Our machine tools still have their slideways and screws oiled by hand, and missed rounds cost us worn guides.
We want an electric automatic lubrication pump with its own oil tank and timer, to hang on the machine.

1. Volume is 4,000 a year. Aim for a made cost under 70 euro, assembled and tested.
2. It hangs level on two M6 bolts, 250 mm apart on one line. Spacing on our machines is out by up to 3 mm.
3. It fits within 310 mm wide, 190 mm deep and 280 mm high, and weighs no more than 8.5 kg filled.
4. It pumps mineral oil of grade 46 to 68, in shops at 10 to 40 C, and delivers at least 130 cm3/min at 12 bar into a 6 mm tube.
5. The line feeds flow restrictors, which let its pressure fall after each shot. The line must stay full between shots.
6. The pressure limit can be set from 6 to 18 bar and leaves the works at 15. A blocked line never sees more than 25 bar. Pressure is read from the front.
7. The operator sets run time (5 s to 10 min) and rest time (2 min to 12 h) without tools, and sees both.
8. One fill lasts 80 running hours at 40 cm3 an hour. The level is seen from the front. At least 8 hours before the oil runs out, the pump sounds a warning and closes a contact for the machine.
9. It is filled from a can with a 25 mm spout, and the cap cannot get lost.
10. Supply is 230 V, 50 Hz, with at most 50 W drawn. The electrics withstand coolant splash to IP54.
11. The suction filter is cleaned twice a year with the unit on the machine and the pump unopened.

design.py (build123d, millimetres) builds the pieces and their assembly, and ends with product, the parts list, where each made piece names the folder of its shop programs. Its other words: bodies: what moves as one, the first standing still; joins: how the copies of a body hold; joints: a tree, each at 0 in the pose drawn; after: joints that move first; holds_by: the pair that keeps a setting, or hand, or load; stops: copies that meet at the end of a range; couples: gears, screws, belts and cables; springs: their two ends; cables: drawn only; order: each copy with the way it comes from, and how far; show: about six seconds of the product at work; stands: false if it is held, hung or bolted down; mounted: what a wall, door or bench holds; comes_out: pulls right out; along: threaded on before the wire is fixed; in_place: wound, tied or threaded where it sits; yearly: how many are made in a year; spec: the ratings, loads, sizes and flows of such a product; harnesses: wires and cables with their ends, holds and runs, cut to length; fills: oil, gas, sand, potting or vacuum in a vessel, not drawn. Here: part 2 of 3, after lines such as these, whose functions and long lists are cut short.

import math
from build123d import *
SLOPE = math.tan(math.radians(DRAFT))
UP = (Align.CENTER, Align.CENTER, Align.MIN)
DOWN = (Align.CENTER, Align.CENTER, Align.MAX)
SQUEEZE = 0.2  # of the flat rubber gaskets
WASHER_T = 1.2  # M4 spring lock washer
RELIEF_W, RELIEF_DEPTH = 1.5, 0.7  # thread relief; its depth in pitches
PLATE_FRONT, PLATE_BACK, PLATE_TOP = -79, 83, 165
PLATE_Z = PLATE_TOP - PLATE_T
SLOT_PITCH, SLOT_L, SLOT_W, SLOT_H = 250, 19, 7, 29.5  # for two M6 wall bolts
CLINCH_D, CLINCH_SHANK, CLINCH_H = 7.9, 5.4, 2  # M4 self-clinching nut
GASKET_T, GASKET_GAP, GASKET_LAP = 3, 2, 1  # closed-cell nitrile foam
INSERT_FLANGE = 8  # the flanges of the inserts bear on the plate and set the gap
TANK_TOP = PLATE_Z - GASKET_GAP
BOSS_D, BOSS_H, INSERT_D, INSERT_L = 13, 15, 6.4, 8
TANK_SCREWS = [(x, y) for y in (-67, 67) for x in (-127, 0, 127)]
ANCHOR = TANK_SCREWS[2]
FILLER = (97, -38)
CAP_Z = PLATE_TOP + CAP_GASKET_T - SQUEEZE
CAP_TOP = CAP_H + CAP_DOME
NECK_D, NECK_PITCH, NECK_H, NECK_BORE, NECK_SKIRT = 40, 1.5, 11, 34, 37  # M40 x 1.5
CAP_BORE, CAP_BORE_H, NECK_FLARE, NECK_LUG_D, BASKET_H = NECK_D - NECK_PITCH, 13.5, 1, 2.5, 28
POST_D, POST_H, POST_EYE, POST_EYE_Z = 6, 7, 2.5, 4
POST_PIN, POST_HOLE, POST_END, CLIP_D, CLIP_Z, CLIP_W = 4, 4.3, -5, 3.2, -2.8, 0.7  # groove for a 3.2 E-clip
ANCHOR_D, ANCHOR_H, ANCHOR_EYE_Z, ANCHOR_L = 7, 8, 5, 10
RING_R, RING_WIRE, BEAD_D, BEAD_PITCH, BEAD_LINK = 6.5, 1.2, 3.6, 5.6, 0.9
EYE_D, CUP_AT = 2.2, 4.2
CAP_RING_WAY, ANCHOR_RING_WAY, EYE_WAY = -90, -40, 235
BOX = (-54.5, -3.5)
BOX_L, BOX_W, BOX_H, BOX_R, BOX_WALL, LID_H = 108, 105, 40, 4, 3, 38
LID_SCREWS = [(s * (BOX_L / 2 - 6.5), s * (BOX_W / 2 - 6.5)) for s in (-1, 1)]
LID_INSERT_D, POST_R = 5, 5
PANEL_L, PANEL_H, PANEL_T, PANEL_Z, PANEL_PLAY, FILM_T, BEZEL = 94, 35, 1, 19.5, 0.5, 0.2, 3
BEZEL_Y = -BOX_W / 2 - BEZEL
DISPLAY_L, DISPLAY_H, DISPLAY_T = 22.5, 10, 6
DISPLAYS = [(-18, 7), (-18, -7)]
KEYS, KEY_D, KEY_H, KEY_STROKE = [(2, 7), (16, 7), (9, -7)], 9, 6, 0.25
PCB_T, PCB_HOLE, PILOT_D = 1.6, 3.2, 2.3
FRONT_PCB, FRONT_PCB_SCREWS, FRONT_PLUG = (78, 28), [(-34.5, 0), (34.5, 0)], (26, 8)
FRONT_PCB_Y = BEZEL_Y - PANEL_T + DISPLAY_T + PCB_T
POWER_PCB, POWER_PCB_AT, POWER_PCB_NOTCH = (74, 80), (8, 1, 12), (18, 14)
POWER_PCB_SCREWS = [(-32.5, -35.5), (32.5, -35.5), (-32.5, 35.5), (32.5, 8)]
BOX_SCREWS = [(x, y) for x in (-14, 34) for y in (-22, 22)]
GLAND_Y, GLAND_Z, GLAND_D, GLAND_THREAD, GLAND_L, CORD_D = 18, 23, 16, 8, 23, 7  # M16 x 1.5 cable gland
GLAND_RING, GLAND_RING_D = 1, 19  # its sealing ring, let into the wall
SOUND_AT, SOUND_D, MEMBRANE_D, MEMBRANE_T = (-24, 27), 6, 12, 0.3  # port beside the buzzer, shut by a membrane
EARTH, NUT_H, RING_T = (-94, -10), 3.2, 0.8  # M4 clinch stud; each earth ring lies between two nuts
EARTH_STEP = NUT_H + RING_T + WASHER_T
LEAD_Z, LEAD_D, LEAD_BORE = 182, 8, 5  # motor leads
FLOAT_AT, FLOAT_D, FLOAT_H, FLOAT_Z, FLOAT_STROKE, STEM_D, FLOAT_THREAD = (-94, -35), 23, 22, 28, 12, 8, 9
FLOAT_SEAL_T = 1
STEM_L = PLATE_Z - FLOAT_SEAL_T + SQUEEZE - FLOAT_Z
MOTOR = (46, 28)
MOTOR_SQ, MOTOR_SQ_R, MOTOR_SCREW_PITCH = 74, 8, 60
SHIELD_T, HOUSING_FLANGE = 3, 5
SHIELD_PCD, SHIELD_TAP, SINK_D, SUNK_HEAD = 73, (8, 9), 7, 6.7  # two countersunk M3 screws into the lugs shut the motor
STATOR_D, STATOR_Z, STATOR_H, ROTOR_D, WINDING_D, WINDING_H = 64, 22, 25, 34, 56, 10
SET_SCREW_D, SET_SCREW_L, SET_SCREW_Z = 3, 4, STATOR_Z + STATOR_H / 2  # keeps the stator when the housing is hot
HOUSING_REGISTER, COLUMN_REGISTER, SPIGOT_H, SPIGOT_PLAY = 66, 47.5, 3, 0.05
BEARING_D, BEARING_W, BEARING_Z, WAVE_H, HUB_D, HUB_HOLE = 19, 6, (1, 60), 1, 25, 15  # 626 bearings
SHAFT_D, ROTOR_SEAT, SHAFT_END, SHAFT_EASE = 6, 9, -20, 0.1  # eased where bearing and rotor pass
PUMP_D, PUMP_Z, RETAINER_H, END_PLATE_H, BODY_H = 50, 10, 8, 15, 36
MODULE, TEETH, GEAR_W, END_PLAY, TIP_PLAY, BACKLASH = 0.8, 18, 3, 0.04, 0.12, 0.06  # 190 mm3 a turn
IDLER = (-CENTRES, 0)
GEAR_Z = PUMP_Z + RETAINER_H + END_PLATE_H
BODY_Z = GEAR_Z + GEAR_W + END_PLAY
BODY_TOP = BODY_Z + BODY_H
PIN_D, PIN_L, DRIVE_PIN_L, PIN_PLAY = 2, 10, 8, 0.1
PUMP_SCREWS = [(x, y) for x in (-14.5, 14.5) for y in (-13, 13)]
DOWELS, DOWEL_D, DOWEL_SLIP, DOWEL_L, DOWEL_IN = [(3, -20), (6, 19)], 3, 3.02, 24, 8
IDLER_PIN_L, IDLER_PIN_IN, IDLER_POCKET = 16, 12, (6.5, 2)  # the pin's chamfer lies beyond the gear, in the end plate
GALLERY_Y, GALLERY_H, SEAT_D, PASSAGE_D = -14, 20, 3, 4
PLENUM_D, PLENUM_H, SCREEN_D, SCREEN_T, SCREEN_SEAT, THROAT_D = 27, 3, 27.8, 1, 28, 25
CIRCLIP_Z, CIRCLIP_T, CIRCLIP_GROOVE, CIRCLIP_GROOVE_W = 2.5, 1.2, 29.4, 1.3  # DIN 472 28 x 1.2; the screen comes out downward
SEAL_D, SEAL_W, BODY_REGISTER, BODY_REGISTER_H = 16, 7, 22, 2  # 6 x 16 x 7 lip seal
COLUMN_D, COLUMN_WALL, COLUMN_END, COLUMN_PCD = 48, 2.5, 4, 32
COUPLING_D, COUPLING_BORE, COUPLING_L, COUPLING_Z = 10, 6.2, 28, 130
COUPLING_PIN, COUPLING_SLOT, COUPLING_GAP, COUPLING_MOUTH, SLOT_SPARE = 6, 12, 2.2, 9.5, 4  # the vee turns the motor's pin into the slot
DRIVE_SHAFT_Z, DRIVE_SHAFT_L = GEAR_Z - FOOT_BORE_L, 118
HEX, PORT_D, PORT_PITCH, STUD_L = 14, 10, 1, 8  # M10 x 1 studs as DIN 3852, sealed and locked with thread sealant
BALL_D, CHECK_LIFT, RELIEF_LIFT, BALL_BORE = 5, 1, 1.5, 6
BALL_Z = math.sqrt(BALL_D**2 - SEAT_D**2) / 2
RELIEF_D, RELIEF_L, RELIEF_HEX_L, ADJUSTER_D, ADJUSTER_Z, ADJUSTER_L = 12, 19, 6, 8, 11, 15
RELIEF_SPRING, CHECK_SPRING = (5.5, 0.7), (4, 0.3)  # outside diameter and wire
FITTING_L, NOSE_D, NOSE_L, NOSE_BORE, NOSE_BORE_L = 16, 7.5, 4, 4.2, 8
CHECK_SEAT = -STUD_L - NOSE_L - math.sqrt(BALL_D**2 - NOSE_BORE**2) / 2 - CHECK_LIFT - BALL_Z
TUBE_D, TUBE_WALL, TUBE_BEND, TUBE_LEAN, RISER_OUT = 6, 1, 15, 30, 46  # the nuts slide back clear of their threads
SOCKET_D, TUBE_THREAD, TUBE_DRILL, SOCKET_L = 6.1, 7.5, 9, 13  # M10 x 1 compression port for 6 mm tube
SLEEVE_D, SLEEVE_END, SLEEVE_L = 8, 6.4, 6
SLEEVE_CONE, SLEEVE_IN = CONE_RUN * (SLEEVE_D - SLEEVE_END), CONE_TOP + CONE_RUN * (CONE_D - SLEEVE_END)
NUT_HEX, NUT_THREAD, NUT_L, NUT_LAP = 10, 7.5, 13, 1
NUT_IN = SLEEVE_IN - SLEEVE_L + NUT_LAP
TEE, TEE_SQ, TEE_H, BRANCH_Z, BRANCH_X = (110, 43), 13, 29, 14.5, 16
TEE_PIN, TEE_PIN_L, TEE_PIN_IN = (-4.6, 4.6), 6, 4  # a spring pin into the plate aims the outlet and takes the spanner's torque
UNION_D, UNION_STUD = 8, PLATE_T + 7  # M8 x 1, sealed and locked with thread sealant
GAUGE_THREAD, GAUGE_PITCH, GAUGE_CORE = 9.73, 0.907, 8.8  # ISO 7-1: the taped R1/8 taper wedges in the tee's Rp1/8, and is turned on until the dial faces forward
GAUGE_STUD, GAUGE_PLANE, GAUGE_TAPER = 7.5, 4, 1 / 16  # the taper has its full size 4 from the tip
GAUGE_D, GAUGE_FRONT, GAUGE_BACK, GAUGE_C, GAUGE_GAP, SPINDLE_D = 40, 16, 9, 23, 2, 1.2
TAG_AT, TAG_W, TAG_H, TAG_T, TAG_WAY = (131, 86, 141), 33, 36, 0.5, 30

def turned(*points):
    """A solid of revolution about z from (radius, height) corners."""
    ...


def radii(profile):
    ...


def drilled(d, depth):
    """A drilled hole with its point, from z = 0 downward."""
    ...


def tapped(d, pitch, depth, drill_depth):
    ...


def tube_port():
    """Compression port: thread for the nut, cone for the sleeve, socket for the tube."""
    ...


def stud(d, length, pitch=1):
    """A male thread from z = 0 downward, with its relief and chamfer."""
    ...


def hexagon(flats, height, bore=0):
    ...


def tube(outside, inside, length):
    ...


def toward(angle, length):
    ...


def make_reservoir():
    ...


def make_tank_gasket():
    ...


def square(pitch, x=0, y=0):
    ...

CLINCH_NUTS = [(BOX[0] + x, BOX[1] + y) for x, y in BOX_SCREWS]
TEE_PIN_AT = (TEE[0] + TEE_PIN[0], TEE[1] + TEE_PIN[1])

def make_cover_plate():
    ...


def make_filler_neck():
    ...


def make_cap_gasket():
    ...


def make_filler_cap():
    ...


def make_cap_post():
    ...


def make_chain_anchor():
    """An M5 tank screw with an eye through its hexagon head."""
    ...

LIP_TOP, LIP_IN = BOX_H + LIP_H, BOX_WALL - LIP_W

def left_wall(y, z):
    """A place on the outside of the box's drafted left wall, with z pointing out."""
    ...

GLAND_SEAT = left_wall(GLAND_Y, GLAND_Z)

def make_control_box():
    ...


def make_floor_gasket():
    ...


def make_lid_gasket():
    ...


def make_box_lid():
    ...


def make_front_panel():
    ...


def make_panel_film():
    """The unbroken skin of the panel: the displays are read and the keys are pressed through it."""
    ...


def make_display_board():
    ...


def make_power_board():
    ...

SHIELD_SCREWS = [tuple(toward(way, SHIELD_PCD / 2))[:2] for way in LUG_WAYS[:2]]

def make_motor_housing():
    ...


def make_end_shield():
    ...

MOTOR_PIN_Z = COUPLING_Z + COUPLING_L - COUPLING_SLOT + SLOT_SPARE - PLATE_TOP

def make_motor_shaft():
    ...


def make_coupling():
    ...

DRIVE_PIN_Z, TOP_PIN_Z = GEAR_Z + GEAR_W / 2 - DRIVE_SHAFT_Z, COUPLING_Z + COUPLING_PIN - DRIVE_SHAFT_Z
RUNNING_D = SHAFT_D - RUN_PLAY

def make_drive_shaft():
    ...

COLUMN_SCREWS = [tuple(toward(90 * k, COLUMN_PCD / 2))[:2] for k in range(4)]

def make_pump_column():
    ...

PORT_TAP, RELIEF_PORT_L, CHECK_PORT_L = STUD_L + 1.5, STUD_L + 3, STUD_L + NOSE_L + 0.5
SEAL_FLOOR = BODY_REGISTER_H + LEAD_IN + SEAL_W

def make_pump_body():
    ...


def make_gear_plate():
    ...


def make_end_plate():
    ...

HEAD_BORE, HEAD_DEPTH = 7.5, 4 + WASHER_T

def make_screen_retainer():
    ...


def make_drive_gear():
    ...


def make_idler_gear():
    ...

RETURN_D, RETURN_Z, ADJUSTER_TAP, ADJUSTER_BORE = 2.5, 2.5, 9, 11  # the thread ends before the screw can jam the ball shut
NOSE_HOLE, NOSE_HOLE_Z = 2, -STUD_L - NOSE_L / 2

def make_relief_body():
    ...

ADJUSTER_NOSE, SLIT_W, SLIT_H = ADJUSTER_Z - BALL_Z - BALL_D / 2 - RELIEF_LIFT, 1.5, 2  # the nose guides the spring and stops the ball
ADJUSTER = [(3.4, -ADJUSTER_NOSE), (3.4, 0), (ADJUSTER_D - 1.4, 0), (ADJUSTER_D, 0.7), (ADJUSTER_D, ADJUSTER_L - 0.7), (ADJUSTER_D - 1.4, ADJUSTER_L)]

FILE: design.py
def make_relief_screw():
    with BuildPart() as screw:
        add(turned((0, -ADJUSTER_NOSE), *radii(ADJUSTER), (0, ADJUSTER_L)))
        with Locations((0, 0, ADJUSTER_L)):
            Box(ADJUSTER_D, SLIT_W, SLIT_H, align=DOWN, mode=Mode.SUBTRACT)
    return screw.part


def spring_seat(spring):
    """How far beyond the ball's centre a spring of this size sits on it."""
    return math.sqrt(BALL_D**2 - (spring[0] - 2 * spring[1]) ** 2) / 2


RELIEF_SPRING_L = ADJUSTER_Z - BALL_Z - spring_seat(RELIEF_SPRING)
CHECK_SPRING_Z = CHECK_SEAT + BALL_Z + spring_seat(CHECK_SPRING)
CHECK_SPRING_L = NOSE_BORE_L - STUD_L - NOSE_L - CHECK_SPRING_Z


def make_relief_spring():
    return tube(RELIEF_SPRING[0], RELIEF_SPRING[0] - 2 * RELIEF_SPRING[1], RELIEF_SPRING_L)


def make_check_spring():
    return tube(CHECK_SPRING[0], CHECK_SPRING[0] - 2 * CHECK_SPRING[1], CHECK_SPRING_L)


def make_check_fitting():
    tip = -STUD_L - NOSE_L
    with BuildPart() as fitting:
        add(hexagon(HEX, FITTING_L))
        add(stud(PORT_D, STUD_L))
        Cylinder(NOSE_D / 2, -tip, align=DOWN)
        with Locations((0, 0, FITTING_L)):
            add(tube_port(), mode=Mode.SUBTRACT)
        with Locations((0, 0, tip)):
            Cylinder(NOSE_BORE / 2, NOSE_BORE_L, align=UP, mode=Mode.SUBTRACT)
            Cylinder(SEAT_D / 2, FITTING_L - tip, align=UP, mode=Mode.SUBTRACT)
        with Locations((0, 0, NOSE_HOLE_Z)):  # lets the oil by when the ball lies on the nose
            Cylinder(NOSE_HOLE / 2, NOSE_D, rotation=(90, 0, 0), mode=Mode.SUBTRACT)
    return fitting.part


def make_bulkhead_union():
    with BuildPart() as union:
        add(hexagon(HEX, FITTING_L))
        add(stud(UNION_D, UNION_STUD))
        with Locations((0, 0, FITTING_L)):
            add(tube_port(), mode=Mode.SUBTRACT)
            Cylinder(SEAT_D / 2, FITTING_L + UNION_STUD, align=DOWN, mode=Mode.SUBTRACT)
    return union.part


RISER_START = Vector(MOTOR[0] + PUMP_D / 2 + FITTING_L - SOCKET_L, MOTOR[1] + GALLERY_Y, BODY_Z + GALLERY_H)
RISER_ACROSS, RISER_BACK = TEE[0] - RISER_START.X, TEE[1] - RISER_START.Y
RISER = [(0, 0, 0), (RISER_OUT, 0, 0), (RISER_ACROSS, RISER_BACK, math.hypot(RISER_OUT - RISER_ACROSS, RISER_BACK) / math.tan(math.radians(TUBE_LEAN))),
         (RISER_ACROSS, RISER_BACK, PLATE_Z - FITTING_L + SOCKET_L - RISER_START.Z)]


def make_riser():
    with BuildPart() as riser:
        with BuildLine():
            FilletPolyline(*RISER, radius=TUBE_BEND)
        with BuildSketch(Plane.YZ):
            Circle(TUBE_D / 2)
            Circle(TUBE_D / 2 - TUBE_WALL, mode=Mode.SUBTRACT)
        sweep()
    return riser.part


def tee_section():
    s, low, high = TEE_SQ / 2, BRANCH_Z - TEE_SQ / 2, BRANCH_Z + TEE_SQ / 2
    return [(-s, 0), (s, 0), (s, low), (BRANCH_X, low), (BRANCH_X, high), (s, high), (s, TEE_H), (-s, TEE_H)]


GAUGE_PORT, UNION_PORT = (7.5, 9), (8.5, 10)  # depths of thread and drill


def make_outlet_tee():
    with BuildPart() as tee:
        with BuildSketch(Plane.XZ):
            Polygon(*tee_section(), align=None)
        extrude(amount=TEE_SQ / 2, both=True)
        with Locations((0, 0, TEE_H)):
            add(tapped(GAUGE_THREAD, GAUGE_THREAD - GAUGE_CORE, *GAUGE_PORT), mode=Mode.SUBTRACT)
        with Locations(Location((0, 0, 0), (180, 0, 0))):
            add(tapped(UNION_D, 1, *UNION_PORT), mode=Mode.SUBTRACT)
        with Locations(Location((*TEE_PIN, 0), (180, 0, 0))):
            add(drilled(PIN_D, TEE_PIN_IN), mode=Mode.SUBTRACT)
        Cylinder(PASSAGE_D / 2, TEE_H, align=UP, mode=Mode.SUBTRACT)
        with Locations(Location((BRANCH_X, 0, BRANCH_Z), (0, 90, 0))):
            add(tube_port(), mode=Mode.SUBTRACT)
            add(drilled(PASSAGE_D, BRANCH_X), mode=Mode.SUBTRACT)
    return tee.part


TAG_PLAN = [(-TAG_W / 2, 6 - TAG_H), (TAG_W / 2, 6 - TAG_H), (2.5, 6), (-2.5, 6)]


def make_inspection_tag():
    with BuildPart() as tag:
        with BuildSketch():
            Polygon(*TAG_PLAN, align=None)
            Circle(1.5, mode=Mode.SUBTRACT)
        extrude(amount=TAG_T)
    return tag.part


# Bought parts

def make_screw(d, length, head, height, socket=0):
    """Round-headed screw with a hexagon socket, or else a cross recess."""
    with BuildPart() as screw:
        Cylinder(head / 2, height, align=UP)
        fillet(screw.edges().group_by(Axis.Z)[-1], height * (0.1 if height >= d else 0.7))
        Cylinder(d / 2, length, align=DOWN)
        with BuildSketch(Plane.XY.offset(height)):
            if socket:
                RegularPolygon(socket / 2, 6, major_radius=False)
            else:
                Rectangle(d, d / 5)
                Rectangle(d / 5, d)
        extrude(amount=-height / 2, mode=Mode.SUBTRACT)
    return screw.part


def make_shield_screw():
    r, cone = SUNK_HEAD / 2, (SUNK_HEAD - 3) / 2
    with BuildPart() as screw:
        add(turned((0, 0), (r, 0), (1.5, -cone), (1.5, -10), (0, -10)))
        with Locations((0, 0, -1.3)):
            add(hexagon(2, 1.3), mode=Mode.SUBTRACT)
    return screw.part


def make_set_screw():
    with BuildPart() as screw:
        Cylinder(SET_SCREW_D / 2, SET_SCREW_L, align=DOWN)
        chamfer(screw.edges().group_by(Axis.Z)[0], 0.4)
        with Locations((0, 0, -1.2)):
            add(hexagon(1.5, 1.2), mode=Mode.SUBTRACT)
    return screw.part


def make_clinch_nut():
    return turned((2, -0.9), (CLINCH_SHANK / 2, -0.9), (CLINCH_SHANK / 2, 0), (CLINCH_D / 2, 0), (CLINCH_D / 2, CLINCH_H), (2, CLINCH_H))


def make_tank_insert():
    """As it lies melted into its 6.4 hole; the knurl, 7.1 across, is left out."""
    r, flange = INSERT_D / 2, INSERT_FLANGE / 2
    return turned((2.5, GASKET_GAP), (flange, GASKET_GAP), (flange, 0), (r, 0), (r, -INSERT_L), (2.5, -INSERT_L))


def make_lid_insert():
    return turned((2, 0), (LID_INSERT_D / 2, 0), (LID_INSERT_D / 2, -INSERT_L), (2, -INSERT_L))


def make_pin(d, length):
    return turned((0, 0), (0.4 * d, 0), (d / 2, d / 10), (d / 2, length - d / 10), (0.4 * d, length), (0, length))


def make_bearing_rings():
    with BuildPart() as inner:
        add(tube(10.2, SHAFT_D, BEARING_W))
        with Locations((0, 0, 2)):
            add(tube(10.2, 9, BEARING_W - 4), mode=Mode.SUBTRACT)
    with BuildPart() as outer:
        add(tube(BEARING_D, 10.6, BEARING_W))
        with Locations((0, 0, 2)):
            add(tube(10.6, 9, BEARING_W - 4))
    return inner.part, outer.part


def make_e_clip():
    with BuildPart() as clip:
        add(tube(7, CLIP_D, 0.6))
        Box(7, 2.7, 2, align=(Align.MIN, Align.CENTER, Align.CENTER), mode=Mode.SUBTRACT)
    return clip.part


def make_screen_clip():
    r, eyes = CIRCLIP_GROOVE / 2, [(-4.7, -11), (4.7, -11)]
    with BuildPart() as clip:
        with BuildSketch():
            Circle(r)
            with Locations((0, -0.6)):
                Circle(r - 2.3, mode=Mode.SUBTRACT)
            with Locations(*eyes):  # lugs for the pliers
                Circle(2.2)
                Circle(1, mode=Mode.SUBTRACT)
            Rectangle(5.4, 2 * r, align=(Align.CENTER, Align.MAX), mode=Mode.SUBTRACT)
        extrude(amount=CIRCLIP_T)
    return clip.part


def make_wave_washer():
    turns = [math.radians(10 * k) for k in range(36)]
    middle = (WAVE_H - 0.25) / 2
    wave = middle + 0.2  # free, it stands this far into the bearing and the seat
    rims = [Edge.make_spline([(r * math.cos(a), r * math.sin(a), middle + wave * math.cos(3 * a)) for a in turns], periodic=True) for r in (7.65, 9.3)]
    with BuildPart() as washer:
        extrude(Face.make_surface_from_curves(*rims), amount=0.25, dir=(0, 0, 1))
    return washer.part


def make_shaft_seal():
    r, out = RUNNING_D / 2, SEAL_D / 2
    return turned((r + 1.5, 0), (out, 0), (out, SEAL_W), (out - 1.3, SEAL_W), (out - 1.3, 2), (r + 2.2, 2), (r + 2.5, 6.5), (r + 1.5, 6.5), (r, 5), (r + 1.4, 2))


def make_stator():
    bore, r, low, high = ROTOR_D / 2 + 0.3, WINDING_D / 2, -WINDING_H, STATOR_H + WINDING_H
    return turned((bore, 0), (20, 0), (21, low), (r - 1, low), (r, low + 2), (r, 0), (STATOR_D / 2, 0), (STATOR_D / 2, STATOR_H),
                  (r, STATOR_H), (r, high - 2), (r - 1, high), (21, high), (20, STATOR_H), (bore, STATOR_H))


def make_rotor():
    bore, r = ROTOR_SEAT / 2, ROTOR_D / 2
    return turned((bore, 0), (11, 0), (11, -4), (r - 1, -4), (r, 0), (r, STATOR_H), (r - 1, STATOR_H + 4), (11, STATOR_H + 4), (11, STATOR_H), (bore, STATOR_H))


def make_suction_screen():
    with BuildPart() as screen:
        with BuildSketch():
            Circle(SCREEN_D / 2)
            with Locations(*[p for p in GridLocations(3, 3, 8, 8).local_locations if p.position.length < THROAT_D / 2 - 1.5]):
                Rectangle(2.4, 2.4, mode=Mode.SUBTRACT)  # 100 mesh
        extrude(amount=SCREEN_T)
    return screen.part


def make_filler_strainer():
    r = NECK_BORE / 2 - 0.3
    with BuildPart() as basket:
        add(turned((0, -BASKET_H), (r - 2, -BASKET_H), (r, 0), (r + 2, 0), (r + 2, 1), (r - 1, 1), (r - 3, 1 - BASKET_H), (0, 1 - BASKET_H)))
        with Locations((0, 0, 3 - BASKET_H)):
            with PolarLocations(r - 2, 24):
                Box(6, 2, BASKET_H / 2, align=UP, mode=Mode.SUBTRACT)  # mesh
    return basket.part


def make_sleeve():
    bore, end, r = TUBE_D / 2, SLEEVE_END / 2, SLEEVE_D / 2
    return turned((bore, 0), (end, 0), (r, SLEEVE_CONE), (r, SLEEVE_L - SLEEVE_CONE), (end, SLEEVE_L), (bore, SLEEVE_L))


def make_tube_nut():
    bore, end = SOCKET_D / 2, SLEEVE_END / 2
    mouth = end + (SLEEVE_D / 2 - end) * NUT_LAP / SLEEVE_CONE
    with BuildPart() as nut:
        with Locations((0, 0, NUT_THREAD)):
            add(hexagon(NUT_HEX, NUT_L - NUT_THREAD))
        add(turned((0, 0), (7, 0), (7, NUT_L - 1.3), (4.8, NUT_L), (0, NUT_L)), mode=Mode.INTERSECT)
        add(turned((0, 0), (PORT_D / 2 - 0.6, 0), (PORT_D / 2, 0.6), (PORT_D / 2, NUT_THREAD), (0, NUT_THREAD)))
        add(turned((0, 0), (mouth, 0), (end, NUT_LAP), (bore, NUT_LAP + 0.3), (bore, NUT_L), (0, NUT_L)), mode=Mode.SUBTRACT)
    return nut.part


def make_gauge_stem():
    with BuildPart() as stem:
        Box(11, 11, GAUGE_C, align=UP)
        with Locations((0, 0, GAUGE_C)):
            Cylinder(GAUGE_D / 2 - 1, GAUGE_D, rotation=(90, 0, 0), mode=Mode.SUBTRACT)
        tip = GAUGE_THREAD - GAUGE_TAPER * GAUGE_PLANE
        Cone(tip / 2, (tip + GAUGE_TAPER * GAUGE_STUD) / 2, GAUGE_STUD, align=DOWN)
        Cylinder(1, GAUGE_STUD, align=DOWN, mode=Mode.SUBTRACT)
    return stem.part


def make_gauge_case():
    r, dial = GAUGE_D / 2 - 1, GAUGE_FRONT - 6
    return turned((0, -GAUGE_BACK), (r - 1.5, -GAUGE_BACK), (r, 1.5 - GAUGE_BACK), (r, 1.6), (r - 0.3, 2), (r, 2.4), (r, GAUGE_FRONT - 2),
                  (r - 1, GAUGE_FRONT - 2), (r - 1, dial), (SPINDLE_D / 2 + 0.03, dial), (SPINDLE_D / 2 + 0.03, dial - 4), (0, dial - 4))


def make_gauge_bezel():
    r, z = GAUGE_D / 2, GAUGE_FRONT
    return turned((r - 1, z - 8), (r, z - 8), (r, z - 1), (r - 1, z), (r - 3, z), (r - 3, z - 1), (r - 1, z - 1))


def make_gauge_dial():
    with BuildPart() as dial:
        with BuildSketch():
            Circle(GAUGE_D / 2 - 2)
            Circle(SPINDLE_D, mode=Mode.SUBTRACT)
            for count, length in ((41, 1.2), (5, 2.4)):
                with PolarLocations(GAUGE_D * 0.4 - length / 2, count, -45, 270, endpoint=True):
                    Rectangle(length, length / 5, mode=Mode.SUBTRACT)
        extrude(amount=0.5)
        with Locations((-3.5, -9), (3.5, -9)):  # dial screws
            Cylinder(1.5, 1.2, align=UP)
    return dial.part


def make_gauge_pointer():
    with BuildPart() as pointer:
        with BuildSketch():
            Circle(2.2)
            Polygon((-5, -1), (14, -0.2), (14, 0.2), (-5, 1), align=None)
        extrude(amount=0.5)
        Cylinder(SPINDLE_D / 2, 5.5, align=DOWN)
    return pointer.part


def make_float_stem():
    r, stop, top = STEM_D / 2, FLOAT_H + FLOAT_STROKE, STEM_L
    with BuildPart() as stem:
        add(turned((0, -4), (r, -4), (r, -1.5), (7, -1.5), (7, 0), (r, 0), (r, stop), (7.5, stop), (7.5, stop + 4), (r + 0.5, stop + 4),
                   (r + 0.5, top), (r, top), (r, top + FLOAT_THREAD), (0, top + FLOAT_THREAD)))
        with Locations((0, 0, top - 4)):
            add(hexagon(13, 4))
    return stem.part


def make_float():
    with BuildPart() as body:
        add(tube(FLOAT_D, STEM_D + 0.6, FLOAT_H))
        fillet(body.edges().filter_by(GeomType.CIRCLE).group_by(SortBy.RADIUS)[-1], 2)
    return body.part


def make_gland():
    r = GLAND_D / 2
    with BuildPart() as gland:
        add(turned((0, -GLAND_THREAD), (r, -GLAND_THREAD), (r, 7), (9.3, 7), (9.3, 18), (8, 21.5), (6, GLAND_L), (0, GLAND_L)))
        add(hexagon(19, 5))
        with Locations((0, 0, 7)):
            add(hexagon(19, 8))
        Cylinder(CORD_D / 2, 2 * GLAND_L, mode=Mode.SUBTRACT)
    return gland.part


def make_lead_bush():
    """A sleeve from the control box into the motor, with a lip on each side of the box's wall."""
    bore, r, lip, length = LEAD_BORE / 2, LEAD_D / 2, LEAD_D / 2 + 0.7, LEAD_TO - LEAD_FROM
    return turned((bore, 0), (lip + 1, 0), (lip + 1, 1.5), (r, 1.5), (r, BOX_WALL + 1.8), (lip, BOX_WALL + 1.8), (r, BOX_WALL + 4),
                  (r, length - 1.5), (r - 0.8, length), (bore, length))


def make_segments():
    """The light guide of three seven-segment digits."""
    with BuildPart() as digits:
        Box(DISPLAY_L - 2, DISPLAY_H - 1.5, 1, align=UP)
        with BuildSketch(Plane.XY.offset(1)):
            with GridLocations(DISPLAY_L / 3, 0, 3, 1):
                with GridLocations(0, 3.4, 1, 3):
                    Rectangle(2.8, 0.7)
                with GridLocations(3.8, 3.4, 2, 2):
                    Rectangle(0.7, 2.8)
        extrude(amount=1)
    return digits.part


def make_display():
    with BuildPart() as display:
        Box(DISPLAY_L, DISPLAY_H, DISPLAY_T, align=UP)
        with Locations((0, 0, DISPLAY_T - 2)):
            add(make_segments(), mode=Mode.SUBTRACT)
    return display.part


def make_key_switch():
    with BuildPart() as switch:
        Box(6, 6, 3.5, align=UP)
        with Locations((0, 0, 2.7 - KEY_STROKE)):
            Cylinder(1.8, 2, align=UP, mode=Mode.SUBTRACT)
    return switch.part


def make_key():
    r = KEY_D / 2
    return turned((0, 2.7), (1.75, 2.7), (1.75, 4.2), (r, 4.2), (r, KEY_H - 0.3), (r - 0.5, KEY_H), (0, KEY_H))


def make_ring():
    with BuildPart() as ring:
        Torus(RING_R, RING_WIRE / 2)  # two turns of wire
    return ring.part


CAP_RING = Vector(*FILLER, CAP_Z + CAP_TOP + POST_EYE_Z) + toward(CAP_RING_WAY, RING_R - 0.3)
ANCHOR_RING = Vector(*ANCHOR, PLATE_TOP + ANCHOR_EYE_Z) + toward(ANCHOR_RING_WAY, RING_R - 0.45)
CHAIN_ENDS = [Pos(ring + toward(EYE_WAY, RING_R + (EYE_D - RING_WIRE) / 2 - 0.05)) * Rot(0, 0, EYE_WAY) * Rot(0, droop, 0)
              for ring, droop in ((CAP_RING, 0), (ANCHOR_RING, 25))]
CUPS = [[(end * Pos(CUP_AT + step, 0, 0)).position for step in (0, BEAD_D)] for end in CHAIN_ENDS]
CHAIN = Edge.make_spline([Vector(p) for p in (*CUPS[0], (86.5, -66, 181), (90, -80.5, 168), (91, -82, 157), (91, -82, 140), (96, -82, 122),
                                              (110, -82, 114), (121, -82.5, 123), (124, -84, 142), *CUPS[1][::-1])])
LINKS = round(CHAIN.length / BEAD_PITCH)
BEADS = [Plane(CHAIN @ (k / LINKS), z_dir=CHAIN % (k / LINKS)) for k in range(LINKS + 1)]


def make_bead():
    with BuildPart() as bead:
        Sphere(BEAD_D / 2)
        Cylinder(BEAD_LINK / 2 + 0.05, BEAD_D, mode=Mode.SUBTRACT)
    return bead.part


def make_chain_end():
    """A cup that is closed round the last bead, with an eye for the ring."""
    with BuildPart() as end:
        with BuildSketch(Plane.XZ):
            Circle(EYE_D / 2 + 1.3)
            Circle(EYE_D / 2, mode=Mode.SUBTRACT)
        extrude(amount=0.8, both=True)
        with Locations((CUP_AT, 0)):
            Cylinder(BEAD_D / 2 + 0.6, BEAD_D + 0.8, rotation=(90, 0, 0))
            Cylinder(BEAD_LINK / 2 + 0.05, BEAD_D, align=UP, rotation=(0, 90, 0), mode=Mode.SUBTRACT)
    return end.part


BOX_AT = Pos(*BOX, PLATE_TOP)
MOTOR_AT = Pos(*MOTOR, PLATE_TOP)
PUMP_AT = Pos(*MOTOR, 0)
FRONT_PCB_AT = BOX_AT * Pos(0, FRONT_PCB_Y, PANEL_Z) * Rot(90, 0, 0)
POWER_AT = BOX_AT * Pos(*POWER_PCB_AT)
RELIEF_AT = PUMP_AT * Pos(-PUMP_D / 2, GALLERY_Y, BODY_Z + GALLERY_H) * Rot(0, -90, 0)
CHECK_AT = PUMP_AT * Pos(PUMP_D / 2, GALLERY_Y, BODY_Z + GALLERY_H) * Rot(0, 90, 0)
FLIP = Rot(180, 0, 0)
UNION_AT = Pos(*TEE, PLATE_Z) * FLIP
OUTLET_AT = Pos(TEE[0] + BRANCH_X, TEE[1], PLATE_TOP + BRANCH_Z) * Rot(0, 90, 0)
TUBE_PORTS = [CHECK_AT * Pos(0, 0, FITTING_L), UNION_AT * Pos(0, 0, FITTING_L), OUTLET_AT]
GAUGE_AT = Pos(*TEE, PLATE_TOP + TEE_H + GAUGE_GAP)
DIAL_AT = GAUGE_AT * Pos(0, 0, GAUGE_C) * Rot(90, 0, 0)
GLAND_AT = BOX_AT * GLAND_SEAT
TAG_PLACE, TAG_HOOK = Pos(TAG_AT) * Rot(0, 0, TAG_WAY) * Rot(90, 0, 0), PLATE_TOP + SLOT_H - SLOT_W / 2 + 0.6
LEAD_FROM, LEAD_TO = BOX[0] + BOX_L / 2 - BOX_WALL - 2, MOTOR[0] - HOUSING_REGISTER / 2 + 1

if __name__ == "__main__":
    pan_m4x8, pan_m4x12, tapping = make_screw(4, 8, 8, 3.1), make_screw(4, 12, 8, 3.1), make_screw(2.9, 9.5, 5.5, 2.4)
    ball, nut_m4, nut_m8 = Sphere(BALL_D / 2), hexagon(7, NUT_H, 4), hexagon(13, 4, 8)
    washer, spring_pin = tube(7, 4.1, WASHER_T), tube(PIN_D, 1.2, PIN_L)  # as they lie when fitted, without their slits
    ring, bead, (inner_ring, outer_ring) = make_ring(), make_bead(), make_bearing_rings()
    assembly = Compound(children=[
        Pos(0, 0, PLATE_Z) * make_cover_plate(),  # Cover plate-1
        Pos(0, 0, 0) * make_reservoir(),  # Reservoir-1
        Pos(0, 0, PLATE_Z - GASKET_T) * make_tank_gasket(),  # Tank gasket-1
        *[Pos(*p, TANK_TOP) * make_tank_insert() for p in TANK_SCREWS],  # Tank insert
        *[Pos(*p, PLATE_TOP) * make_screw(5, 10, 9.5, 2.75, 3) for p in TANK_SCREWS if p != ANCHOR],  # Tank screw
        Pos(*ANCHOR, PLATE_TOP) * Rot(0, 0, ANCHOR_RING_WAY) * make_chain_anchor(),  # Chain anchor-1
        Pos(*FILLER, PLATE_TOP) * make_filler_neck(),  # Filler neck-1
        Pos(*FILLER, PLATE_TOP) * make_cap_gasket(),  # Cap gasket-1
        Pos(*FILLER, PLATE_TOP + NECK_H) * make_filler_strainer(),  # Filler strainer-1
        Pos(*FILLER, CAP_Z) * make_filler_cap(),  # Filler cap-1
        Pos(*FILLER, CAP_Z + CAP_TOP) * Rot(0, 0, CAP_RING_WAY) * make_cap_post(),  # Cap post-1
        Pos(*FILLER, CAP_Z + CAP_TOP + CLIP_Z - CLIP_W) * make_e_clip(),  # Post clip-1
        *[Pos(p) * ring for p in (CAP_RING, ANCHOR_RING)],  # Split ring
        *[place.location * bead for place in BEADS[1:-1]],  # Chain bead
        *[end * make_chain_end() for end in CHAIN_ENDS],  # Chain end
        MOTOR_AT * make_end_shield(),  # End shield-1
        MOTOR_AT * Pos(0, 0, SHIELD_T) * make_motor_housing(),  # Motor housing-1
        MOTOR_AT * Pos(0, 0, STATOR_Z) * make_stator(),  # Motor stator-1
        MOTOR_AT * Pos(0, STATOR_D / 2 + SET_SCREW_L, SET_SCREW_Z) * Rot(-90, 0, 0) * make_set_screw(),  # Stator screw-1
        MOTOR_AT * Pos(0, 0, STATOR_Z) * make_rotor(),  # Motor rotor-1
        MOTOR_AT * make_motor_shaft(),  # Motor shaft-1
        *[MOTOR_AT * Pos(0, 0, z) * inner_ring for z in BEARING_Z],  # Bearing inner ring
        *[MOTOR_AT * Pos(0, 0, z) * outer_ring for z in BEARING_Z],  # Bearing outer ring
        MOTOR_AT * Pos(0, 0, BEARING_Z[0] - WAVE_H) * make_wave_washer(),  # Wave washer-1
        *[MOTOR_AT * Pos(*p, (SINK_D - SUNK_HEAD) / 2) * FLIP * make_shield_screw() for p in SHIELD_SCREWS],  # Shield screw
        *[Pos(*p, PLATE_Z - COLUMN_END) * FLIP * washer for p in square(MOTOR_SCREW_PITCH, *MOTOR)],  # Lock washer
        *[Pos(*p, PLATE_Z - COLUMN_END - WASHER_T) * FLIP * make_screw(4, 20, 8, 3.1) for p in square(MOTOR_SCREW_PITCH, *MOTOR)],  # Motor screw
        MOTOR_AT * Pos(-PIN_L / 2, 0, MOTOR_PIN_Z) * Rot(0, 90, 0) * spring_pin,  # Coupling pin-1
        PUMP_AT * Pos(0, PIN_L / 2, COUPLING_Z + COUPLING_PIN) * Rot(90, 0, 0) * spring_pin,  # Coupling pin-2
        PUMP_AT * Pos(0, 0, COUPLING_Z) * make_coupling(),  # Coupling-1
        PUMP_AT * Pos(0, 0, BODY_TOP) * make_pump_column(),  # Pump column-1
        *[PUMP_AT * Pos(*p, BODY_TOP + COLUMN_END) * washer for p in COLUMN_SCREWS],  # Lock washer
        *[PUMP_AT * Pos(*p, BODY_TOP + COLUMN_END + WASHER_T) * pan_m4x12 for p in COLUMN_SCREWS],  # Column screw
        PUMP_AT * Pos(0, 0, BODY_Z) * make_pump_body(),  # Pump body-1
        PUMP_AT * Pos(0, 0, BODY_TOP - SEAL_FLOOR + SEAL_W) * FLIP * make_shaft_seal(),  # Shaft seal-1
        PUMP_AT * Pos(0, 0, DRIVE_SHAFT_Z) * make_drive_shaft(),  # Drive shaft-1
        PUMP_AT * Pos(-DRIVE_PIN_L / 2, 0, DRIVE_SHAFT_Z + DRIVE_PIN_Z) * Rot(0, 90, 0) * make_pin(PIN_D, DRIVE_PIN_L),  # Drive pin-1
        PUMP_AT * Pos(0, 0, GEAR_Z + END_PLAY / 2) * make_drive_gear(),  # Drive gear-1
        PUMP_AT * Pos(*IDLER, GEAR_Z + END_PLAY / 2) * Rot(0, 0, 180 / TEETH) * make_idler_gear(),  # Idler gear-1
        PUMP_AT * Pos(*IDLER, BODY_Z + IDLER_PIN_IN - IDLER_PIN_L) * make_pin(SHAFT_D, IDLER_PIN_L),  # Idler pin-1
        *[PUMP_AT * Pos(*p, BODY_Z + DOWEL_IN - DOWEL_L) * make_pin(DOWEL_D, DOWEL_L) for p in DOWELS],  # Dowel
        PUMP_AT * Pos(0, 0, GEAR_Z) * make_gear_plate(),  # Gear plate-1
        PUMP_AT * Pos(0, 0, PUMP_Z + RETAINER_H) * make_end_plate(),  # End plate-1
        PUMP_AT * Pos(0, 0, PUMP_Z + CIRCLIP_Z + CIRCLIP_T) * make_suction_screen(),  # Suction screen-1
        PUMP_AT * Pos(0, 0, PUMP_Z + CIRCLIP_Z) * make_screen_clip(),  # Screen clip-1
        PUMP_AT * Pos(0, 0, PUMP_Z) * make_screen_retainer(),  # Screen retainer-1
        *[PUMP_AT * Pos(*p, PUMP_Z + HEAD_DEPTH) * FLIP * washer for p in PUMP_SCREWS],  # Lock washer
        *[PUMP_AT * Pos(*p, PUMP_Z + HEAD_DEPTH - WASHER_T) * FLIP * make_screw(4, 30, 7, 4, 3) for p in PUMP_SCREWS],  # Pump screw
        RELIEF_AT * make_relief_body(),  # Relief body-1
        RELIEF_AT * Pos(0, 0, BALL_Z) * ball,  # Valve ball-1
        RELIEF_AT * Pos(0, 0, ADJUSTER_Z - RELIEF_SPRING_L) * make_relief_spring(),  # Relief spring-1
        RELIEF_AT * Pos(0, 0, ADJUSTER_Z) * make_relief_screw(),  # Relief screw-1
        RELIEF_AT * Pos(0, 0, RELIEF_L) * nut_m8,  # Locknut-1
        CHECK_AT * make_check_fitting(),  # Check fitting-1
        CHECK_AT * Pos(0, 0, CHECK_SEAT + BALL_Z) * ball,  # Valve ball-2
        CHECK_AT * Pos(0, 0, CHECK_SPRING_Z) * make_check_spring(),  # Check spring-1
        Pos(RISER_START) * make_riser(),  # Riser-1
        UNION_AT * make_bulkhead_union(),  # Bulkhead union-1
        *[port * Pos(0, 0, -SLEEVE_IN) * make_sleeve() for port in TUBE_PORTS],  # Sleeve
        *[port * Pos(0, 0, -NUT_IN) * make_tube_nut() for port in TUBE_PORTS],  # Tube nut
        Pos(*TEE, PLATE_TOP) * make_outlet_tee(),  # Outlet tee-1
        Pos(*TEE_PIN_AT, PLATE_TOP + TEE_PIN_IN - TEE_PIN_L) * tube(PIN_D, 1.2, TEE_PIN_L),  # Tee pin-1
        GAUGE_AT * make_gauge_stem(),  # Gauge stem-1
        DIAL_AT * make_gauge_case(),  # Gauge case-1
        DIAL_AT * make_gauge_bezel(),  # Gauge bezel-1
        DIAL_AT * Pos(0, 0, GAUGE_FRONT - 6) * make_gauge_dial(),  # Gauge dial-1
        DIAL_AT * Pos(0, 0, GAUGE_FRONT - 4.5) * Rot(0, 0, 225) * make_gauge_pointer(),  # Gauge pointer-1
        DIAL_AT * Pos(0, 0, GAUGE_FRONT - 2) * Cylinder(GAUGE_D / 2 - 1, 1, align=UP),  # Gauge window-1
        Pos(*FLOAT_AT, FLOAT_Z) * make_float_stem(),  # Float switch stem-1
        Pos(*FLOAT_AT, FLOAT_Z) * make_float(),  # Float-1
        Pos(*FLOAT_AT, FLOAT_Z + STEM_L) * tube(13, STEM_D, FLOAT_SEAL_T),  # Float switch seal-1
        Pos(*FLOAT_AT, PLATE_TOP) * nut_m8,  # Locknut-2
        Pos(*EARTH, PLATE_Z) * Cylinder(2, 18, align=UP),  # Earth stud-1
        *[Pos(*EARTH, PLATE_TOP + k * EARTH_STEP) * nut_m4 for k in range(3)],  # Earth nut
        *[Pos(*EARTH, PLATE_TOP + k * EARTH_STEP - WASHER_T) * washer for k in (1, 2)],  # Lock washer
        *[Pos(*p, PLATE_Z) * FLIP * make_clinch_nut() for p in CLINCH_NUTS],  # Clinch nut
        BOX_AT * make_control_box(),  # Control box-1
        BOX_AT * make_floor_gasket(),  # Floor gasket-1
        BOX_AT * left_wall(*SOUND_AT) * Pos(0, 0, -BOX_WALL) * Cylinder(MEMBRANE_D / 2, MEMBRANE_T, align=DOWN),  # Sound membrane-1
        *[BOX_AT * Pos(*p, BOX_WALL) * pan_m4x8 for p in BOX_SCREWS],  # Box screw
        *[BOX_AT * Pos(*p, LIP_TOP) * make_lid_insert() for p in LID_SCREWS],  # Lid insert
        GLAND_AT * make_gland(),  # Cable gland-1
        GLAND_AT * Pos(0, 0, -GLAND_RING) * tube(GLAND_RING_D, GLAND_D, GLAND_RING + SQUEEZE),  # Gland seal-1
        GLAND_AT * Pos(0, 0, -BOX_WALL - 5) * hexagon(22, 5, GLAND_D),  # Gland locknut-1
        Pos(LEAD_FROM, MOTOR[1], LEAD_Z) * Rot(0, 90, 0) * make_lead_bush(),  # Lead bush-1
        POWER_AT * make_power_board(),  # Power board-1
        FRONT_PCB_AT * make_display_board(),  # Display board-1
        *[POWER_AT * Pos(*p, PCB_T) * tapping for p in POWER_PCB_SCREWS],  # Board screw
        *[FRONT_PCB_AT * Pos(*p, PCB_T) * tapping for p in FRONT_PCB_SCREWS],  # Board screw
        *[FRONT_PCB_AT * Pos(*p, PCB_T) * make_display() for p in DISPLAYS],  # Display
        *[FRONT_PCB_AT * Pos(*p, PCB_T + DISPLAY_T - 2) * make_segments() for p in DISPLAYS],  # Display segments
        *[FRONT_PCB_AT * Pos(*p, PCB_T) * make_key_switch() for p in KEYS],  # Key switch
        *[FRONT_PCB_AT * Pos(*p, PCB_T) * make_key() for p in KEYS],  # Key
        BOX_AT * Pos(0, BEZEL_Y, PANEL_Z) * Rot(90, 0, 0) * make_front_panel(),  # Front panel-1
        BOX_AT * Pos(0, BEZEL_Y - PANEL_T, PANEL_Z) * Rot(90, 0, 0) * make_panel_film(),  # Panel film-1
        BOX_AT * Pos(0, 0, LIP_TOP) * make_lid_gasket(),  # Lid gasket-1
        BOX_AT * Pos(0, 0, BOX_H) * make_box_lid(),  # Box lid-1
        *[BOX_AT * Pos(*p, BOX_H + LID_H) * make_screw(4, 45, 8, 3.1) for p in LID_SCREWS],  # Lid screw
        TAG_PLACE * make_inspection_tag(),  # Inspection tag-1
    ])


def made(name, material, finish, **more):
    return {name: {"folder": name.lower().replace(" ", "_"), "material": material, "finish": finish, **more}}


def bought(name, unit, material=None, finish=None, grams=None, **more):
    words = {"bought": unit, "material": material, "finish": finish, "grams": grams, **more}
    return {name: {word: value for word, value in words.items() if value}}


def thread(male, d, pitch, start, end):
    start, end = [p if isinstance(p, tuple) else (0, 0, p) for p in (start, end)]
    return {"male": male, "d": d, "pitch": pitch, "from": start, "to": end}


def copies(name, count, first=1):
    return [f"{name}-{k}" for k in range(first, first + count)]


def put(names, way, travel, **more):
    return {"put": [names] if isinstance(names, str) else names, "from": way, "travel": travel, **more}


def at(place, x=0, y=0, z=0):
    return list((place * Pos(x, y, z)).position)


LEFT, RIGHT, FRONT, BACK, BELOW, ABOVE = [-1, 0, 0], [1, 0, 0], [0, -1, 0], [0, 1, 0], [0, 0, -1], [0, 0, 1]
INWARD = [1, 0, SLOPE]  # through the drafted wall of the control box
GAUGE = "pressure gauge 40, 0 to 40 bar, R1/8 below"
FLOAT_SWITCH = "reed float switch M8 x 1, stem 140, 10 W, with leads"

DISPLAY = "red LED display, 3 digits, 0.28 inch, common anode"
KEY = "tactile switch 6 x 6, surface mount, 1.6 N, with round cap 9"
GLAND = "nylon gland M16 x 1.5 with sealing ring and locknut, for 5 to 8 mm cable"
CORES = [("L", "mains.1", "brown"), ("N", "mains.2", "blue"), ("PE", "earth.1", "green-yellow"), ("ALARM_NO", "alarm.1", "black"), ("ALARM_COM", "alarm.2", "grey")]
MOTOR_LEADS = [("MAIN", "board.1", "red"), ("N", "board.2", "blue"), ("AUX", "board.3", "yellow"), ("PE", "earth.1", "green-yellow")]
DISPLAY_LINK = {"+5V": "red", "GND": "black", "CLK": "yellow", "DIO": "white"}
GAUGE_PARTS = [f"Gauge {part}-1" for part in ("stem", "case", "bezel", "dial", "pointer", "window")]

product = {
    "name": "Electric automatic lubrication pump, 4 L",
    "yearly": 4000,
    "pieces": {
        **made("Cover plate", "structural steel S355", "#9b9c92 paint"),
        **made("Reservoir", "SAN", "#8f96e0 clear"),
        **made("Tank gasket", "foam", "black foam"),
        **made("Chain anchor", "brass C360", "brass", threads=[thread(True, 5, 0.8, -RELIEF_W, -ANCHOR_L)]),
        **made("Filler neck", "aluminium 6061-T4", "aluminium", set=True, threads=[thread(True, NECK_D, NECK_PITCH, 0, NECK_H)]),
        **made("Cap gasket", "rubber NBR", "black rubber"),
        **made("Filler cap", "aluminium A380", "polished aluminium", threads=[thread(False, NECK_D, NECK_PITCH, 0, NECK_H)]),
        **made("Cap post", "brass C360", "brass"),
        **made("End shield", "aluminium A380", "black paint"),
        **made("Motor housing", "aluminium A380", "aluminium"),
        **made("Motor shaft", "steel C45", "steel"),
        **made("Coupling", "free-cutting steel 11SMnPb30", "steel"),
        **made("Pump column", "aluminium A380", "aluminium"),
        **made("Pump body", "cast iron", "blackened cast iron", threads=[
            thread(False, PORT_D, PORT_PITCH, (s * PUMP_D / 2, GALLERY_Y, GALLERY_H), (s * (PUMP_D / 2 - PORT_TAP), GALLERY_Y, GALLERY_H)) for s in (-1, 1)]),
        **made("Drive shaft", "steel C45", "steel"),
        **made("Drive gear", "case-hardening steel 16MnCr5", "steel"),
        **made("Idler gear", "case-hardening steel 16MnCr5", "steel"),
        **made("Gear plate", "steel C45", "steel"),
        **made("End plate", "cast iron", "blackened cast iron"),
        **made("Screen retainer", "aluminium 6061-T6", "black anodised aluminium"),
        **made("Relief body", "brass C360", "brass", threads=[
            thread(True, PORT_D, PORT_PITCH, -RELIEF_W, -STUD_L), thread(False, ADJUSTER_D, 1, RELIEF_L, RELIEF_L - ADJUSTER_TAP)]),
        **made("Relief screw", "brass C360", "brass", threads=[thread(True, ADJUSTER_D, 1, 0, ADJUSTER_L)]),
        **made("Relief spring", "spring steel", "steel"),
        **made("Check spring", "spring steel", "steel"),
        **made("Check fitting", "brass C360", "brass", threads=[
            thread(True, PORT_D, PORT_PITCH, -RELIEF_W, -STUD_L), thread(False, PORT_D, PORT_PITCH, FITTING_L, FITTING_L - TUBE_THREAD)]),
        **made("Bulkhead union", "brass C360", "brass", threads=[
            thread(True, UNION_D, 1, -RELIEF_W, -UNION_STUD), thread(False, PORT_D, PORT_PITCH, FITTING_L, FITTING_L - TUBE_THREAD)]),
        **made("Riser", "copper", "copper"),
        **made("Outlet tee", "brass C360", "brass", threads=[
            thread(False, UNION_D, 1, 0, UNION_PORT[0]), thread(False, GAUGE_THREAD, GAUGE_PITCH, TEE_H, TEE_H - GAUGE_PORT[0]),
            thread(False, PORT_D, PORT_PITCH, (BRANCH_X, 0, BRANCH_Z), (BRANCH_X - TUBE_THREAD, 0, BRANCH_Z))]),
        **made("Control box", "ABS V0", "#74766c plastic"),
        **made("Box lid", "ABS V0", "#d9d9d2 plastic"),
        **made("Lid gasket", "foam", "black foam"),
        **made("Floor gasket", "foam", "black foam"),
        **made("Front panel", "PC", "black plastic"),
        **made("Panel film", "PET", "clear", flexible=True),
        **made("Power board", "FR4", "green"),
        **made("Display board", "FR4", "green"),
        **made("Inspection tag", "card", "white"),
        **bought("Tank screw", "ISO7380 M5x10", finish="nickel"),
        **bought("Post clip", "DIN6799 3.2"),
        **bought("Bearing inner ring", "BEARING 626"),
        **bought("Bearing outer ring", "BEARING 626"),
        **bought("Motor screw", "ISO7045 M4x20"),
        **bought("Stator screw", "ISO4026 M3x4"),
        **bought("Shield screw", "ISO10642 M3x10"),
        **bought("Column screw", "ISO7045 M4x12"),
        **bought("Pump screw", "ISO4762 M4x30"),
        **bought("Drive pin", "ISO2338 2x8"),
        **bought("Dowel", "ISO2338 3x24"),
        **bought("Valve ball", "BALL 5"),
        **bought("Locknut", "ISO4035 M8x1"),
        **bought("Earth stud", "STUD M4x18"),
        **bought("Earth nut", "ISO4032 M4"),
        **bought("Clinch nut", "CLINCH M4"),
        **bought("Box screw", "ISO7045 M4x8"),
        **bought("Lid insert", "INSERT M4x8"),
        **bought("Lid screw", "ISO7045 M4x45", finish="brass"),
        **bought("Board screw", "TAPPING 2.9x9.5"),
        **bought("Tank insert", "knurled heat-set insert M5 x 10 for a 6.4 hole, with flange 8 x 2", "brass", "brass", 1.6, threads=[thread(False, 5, 0.8, GASKET_GAP, -INSERT_L)]),
        **bought("Lock washer", "spring lock washer M4, DIN 7980, square section, 4.1 x 7 x 1.2", "zinc steel", "zinc steel", 0.19),
        **bought("Idler pin", "hardened dowel pin 6 m6 x 16, steel, ISO 8734", "hardened steel, 60 HRC", "ground steel", 3.5),
        **bought("Coupling pin", "slotted spring pin ISO 8752 2 x 10, heavy duty, 2.82 kN", "spring steel", "steel", 0.15, flexible=True),
        **bought("Tee pin", "slotted spring pin ISO 8752 2 x 6, heavy duty, 2.82 kN", "spring steel", "steel", 0.09, flexible=True),
        **bought("Screen clip", "bore circlip DIN 472 28 x 1.2, groove 29.4 x 1.3", "spring steel", "blackened spring steel", 1.8, flexible=True),
        **bought("Sound membrane", "acoustic vent 12 mm, oil-repellent membrane on a self-adhesive polyester ring, IP67", "PET", "white plastic", 0.02),
        **bought("Wave washer", "wave spring washer for bearing 626, 18.6 x 15.3 x 0.25, 25 N", "spring steel", "steel", 0.2, flexible=True),
        **bought("Shaft seal", "rotary shaft seal 6 x 16 x 7, type A, nbr", "rubber NBR", "black rubber", 2.7),
        **bought("Motor stator", "wound induction motor stator 64 x 25, 230 V 30 W, 4 poles, with 100 C thermal cutout and earth lead", "electrical steel", "grey steel", 520),
        **bought("Motor rotor", "induction motor cage rotor 34 x 25, 1350 rpm", "electrical steel", "grey steel", 160),
        **bought("Suction screen", "suction screen 28 mm, 100 mesh, with a rim", "stainless steel 304", "stainless steel", 1.5),
        **bought("Filler strainer", "filler strainer basket 34 x 28, nylon mesh", "PA6", "white plastic", 3),
        **bought("Sleeve", "double-cone compression sleeve for 6 mm tube", "brass", "brass", 0.7),
        **bought("Tube nut", "compression tube nut M10 x 1 for 6 mm tube", "brass", "brass", 5, threads=[thread(True, PORT_D, PORT_PITCH, 0, NUT_THREAD)]),
        **bought("Split ring", "split ring, 14 mm", "spring steel", "nickel", 0.35),
        **bought("Chain bead", "bead of a 3.6 mm bead chain, sold by the metre", "brass", "nickel", 0.12),
        **bought("Chain end", "end coupling for 3.6 mm bead chain", "brass", "nickel", 0.5),
        **bought("Gauge stem", GAUGE, "brass", "brass", 9, threads=[{**thread(True, GAUGE_THREAD, GAUGE_PITCH, 0, -GAUGE_STUD), "taper": "1:16"}]),
        **bought("Gauge case", GAUGE, "steel", "black paint", 22),
        **bought("Gauge bezel", GAUGE, "steel", "chrome", 4),
        **bought("Gauge dial", GAUGE, "aluminium", "white paint", 1.4),
        **bought("Gauge pointer", GAUGE, "aluminium", "black paint", 0.1),
        **bought("Gauge window", GAUGE, "acrylic", "clear", 1.3),
        **bought("Float switch stem", FLOAT_SWITCH, "PP", "light grey plastic", 12, threads=[thread(True, STEM_D, 1, STEM_L, STEM_L + FLOAT_THREAD)]),
        **bought("Float switch seal", FLOAT_SWITCH, "rubber NBR", "black rubber", 0.1),
        **bought("Float", FLOAT_SWITCH, "PP", "black plastic", 4),
        **bought("Cable gland", GLAND, "PA6", "black plastic", 6, threads=[thread(True, GLAND_D, 1.5, 0, -GLAND_THREAD)]),
        **bought("Gland seal", GLAND, "rubber NBR", "black rubber", 0.1),
        **bought("Gland locknut", GLAND, "PA6", "black plastic", 1.3, threads=[thread(False, GLAND_D, 1.5, 0, 5)]),
        **bought("Lead bush", "rubber sleeve grommet 8 x 5", "rubber NBR", "black rubber", 0.7),
        **bought("Display", DISPLAY, "epoxy", "#8c8c8c plastic", 1.8),
        **bought("Display segments", DISPLAY, "epoxy", "#e8d8d4 plastic", 0.25),
        **bought("Key switch", KEY, "PA6", "black plastic", 0.25),
        **bought("Key", KEY, "acetal (POM)", "#22aee6 plastic", 0.2),
    },
    "bodies": {
        "frame": ["Cover plate-1"],
        "rotor": ["Motor shaft-1", "Motor rotor-1", *copies("Bearing inner ring", 2), *copies("Coupling pin", 2), "Coupling-1",
                  "Drive shaft-1", "Drive pin-1", "Drive gear-1"],
        "idler": ["Idler gear-1"],
        "relief ball": ["Valve ball-1"],
        "relief screw": ["Relief screw-1"],
        "relief locknut": ["Locknut-1"],
        "check ball": ["Valve ball-2"],
        "pointer": ["Gauge pointer-1"],
        "float": ["Float-1"],
        "cap": ["Filler cap-1"],
        "swivel": ["Cap post-1", "Post clip-1", "Split ring-1", "Chain end-1", "Chain bead-1"],
        "up key": ["Key-1"], "down key": ["Key-2"], "set key": ["Key-3"],
    },
    "joins": [
        # The inserts are melted in and hold by their knurl
        *[[insert, "Reservoir-1", "press"] for insert in copies("Tank insert", 6)],
        *[[insert, "Control box-1", "press"] for insert in copies("Lid insert", 2)],
        *[[pin, "Pump body-1", "press"] for pin in ("Idler pin-1", "Shaft seal-1", *copies("Dowel", 2))],
        *[[part, "Motor shaft-1", "press"] for part in ("Coupling pin-1", *copies("Bearing inner ring", 2))],
        *[[part, "Display board-1", "solder"] for part in (*copies("Display", 2), *copies("Key switch", 3))],
        *[[sleeve, "Riser-1", "crimp"] for sleeve in copies("Sleeve", 2)],
        ["Motor stator-1", "Motor housing-1", "press"], ["Motor rotor-1", "Motor shaft-1", "press"],  # housing and rotor are warmed and shrunk on
        ["Coupling pin-2", "Drive shaft-1", "press"], ["Coupling pin-2", "Coupling-1", "press"],
        *[[clinched, "Cover plate-1", "press"] for clinched in ("Earth stud-1", *copies("Clinch nut", 4))],  # clinched; the stud's flush head is left out
        ["Filler neck-1", "Cover plate-1", "stake"],
        ["Lead bush-1", "Control box-1", "snap"], ["Front panel-1", "Control box-1", "glue"],
        ["Panel film-1", "Front panel-1", "glue"], ["Sound membrane-1", "Control box-1", "glue"],  # self-adhesive, as are the gaskets
        ["Floor gasket-1", "Control box-1", "glue"], ["Lid gasket-1", "Box lid-1", "glue"],
        ["Split ring-1", "Cap post-1", "linked"], ["Split ring-2", "Chain anchor-1", "linked"],
        *[[end, ring, "linked"] for end, ring in zip(copies("Chain end", 2), copies("Split ring", 2))],
        ["Tee pin-1", "Outlet tee-1", "press"], ["Gauge bezel-1", "Gauge case-1", "press"], ["Filler strainer-1", "Filler neck-1", "rests"],
        ["Suction screen-1", "Screen clip-1", "rests"],
    ],
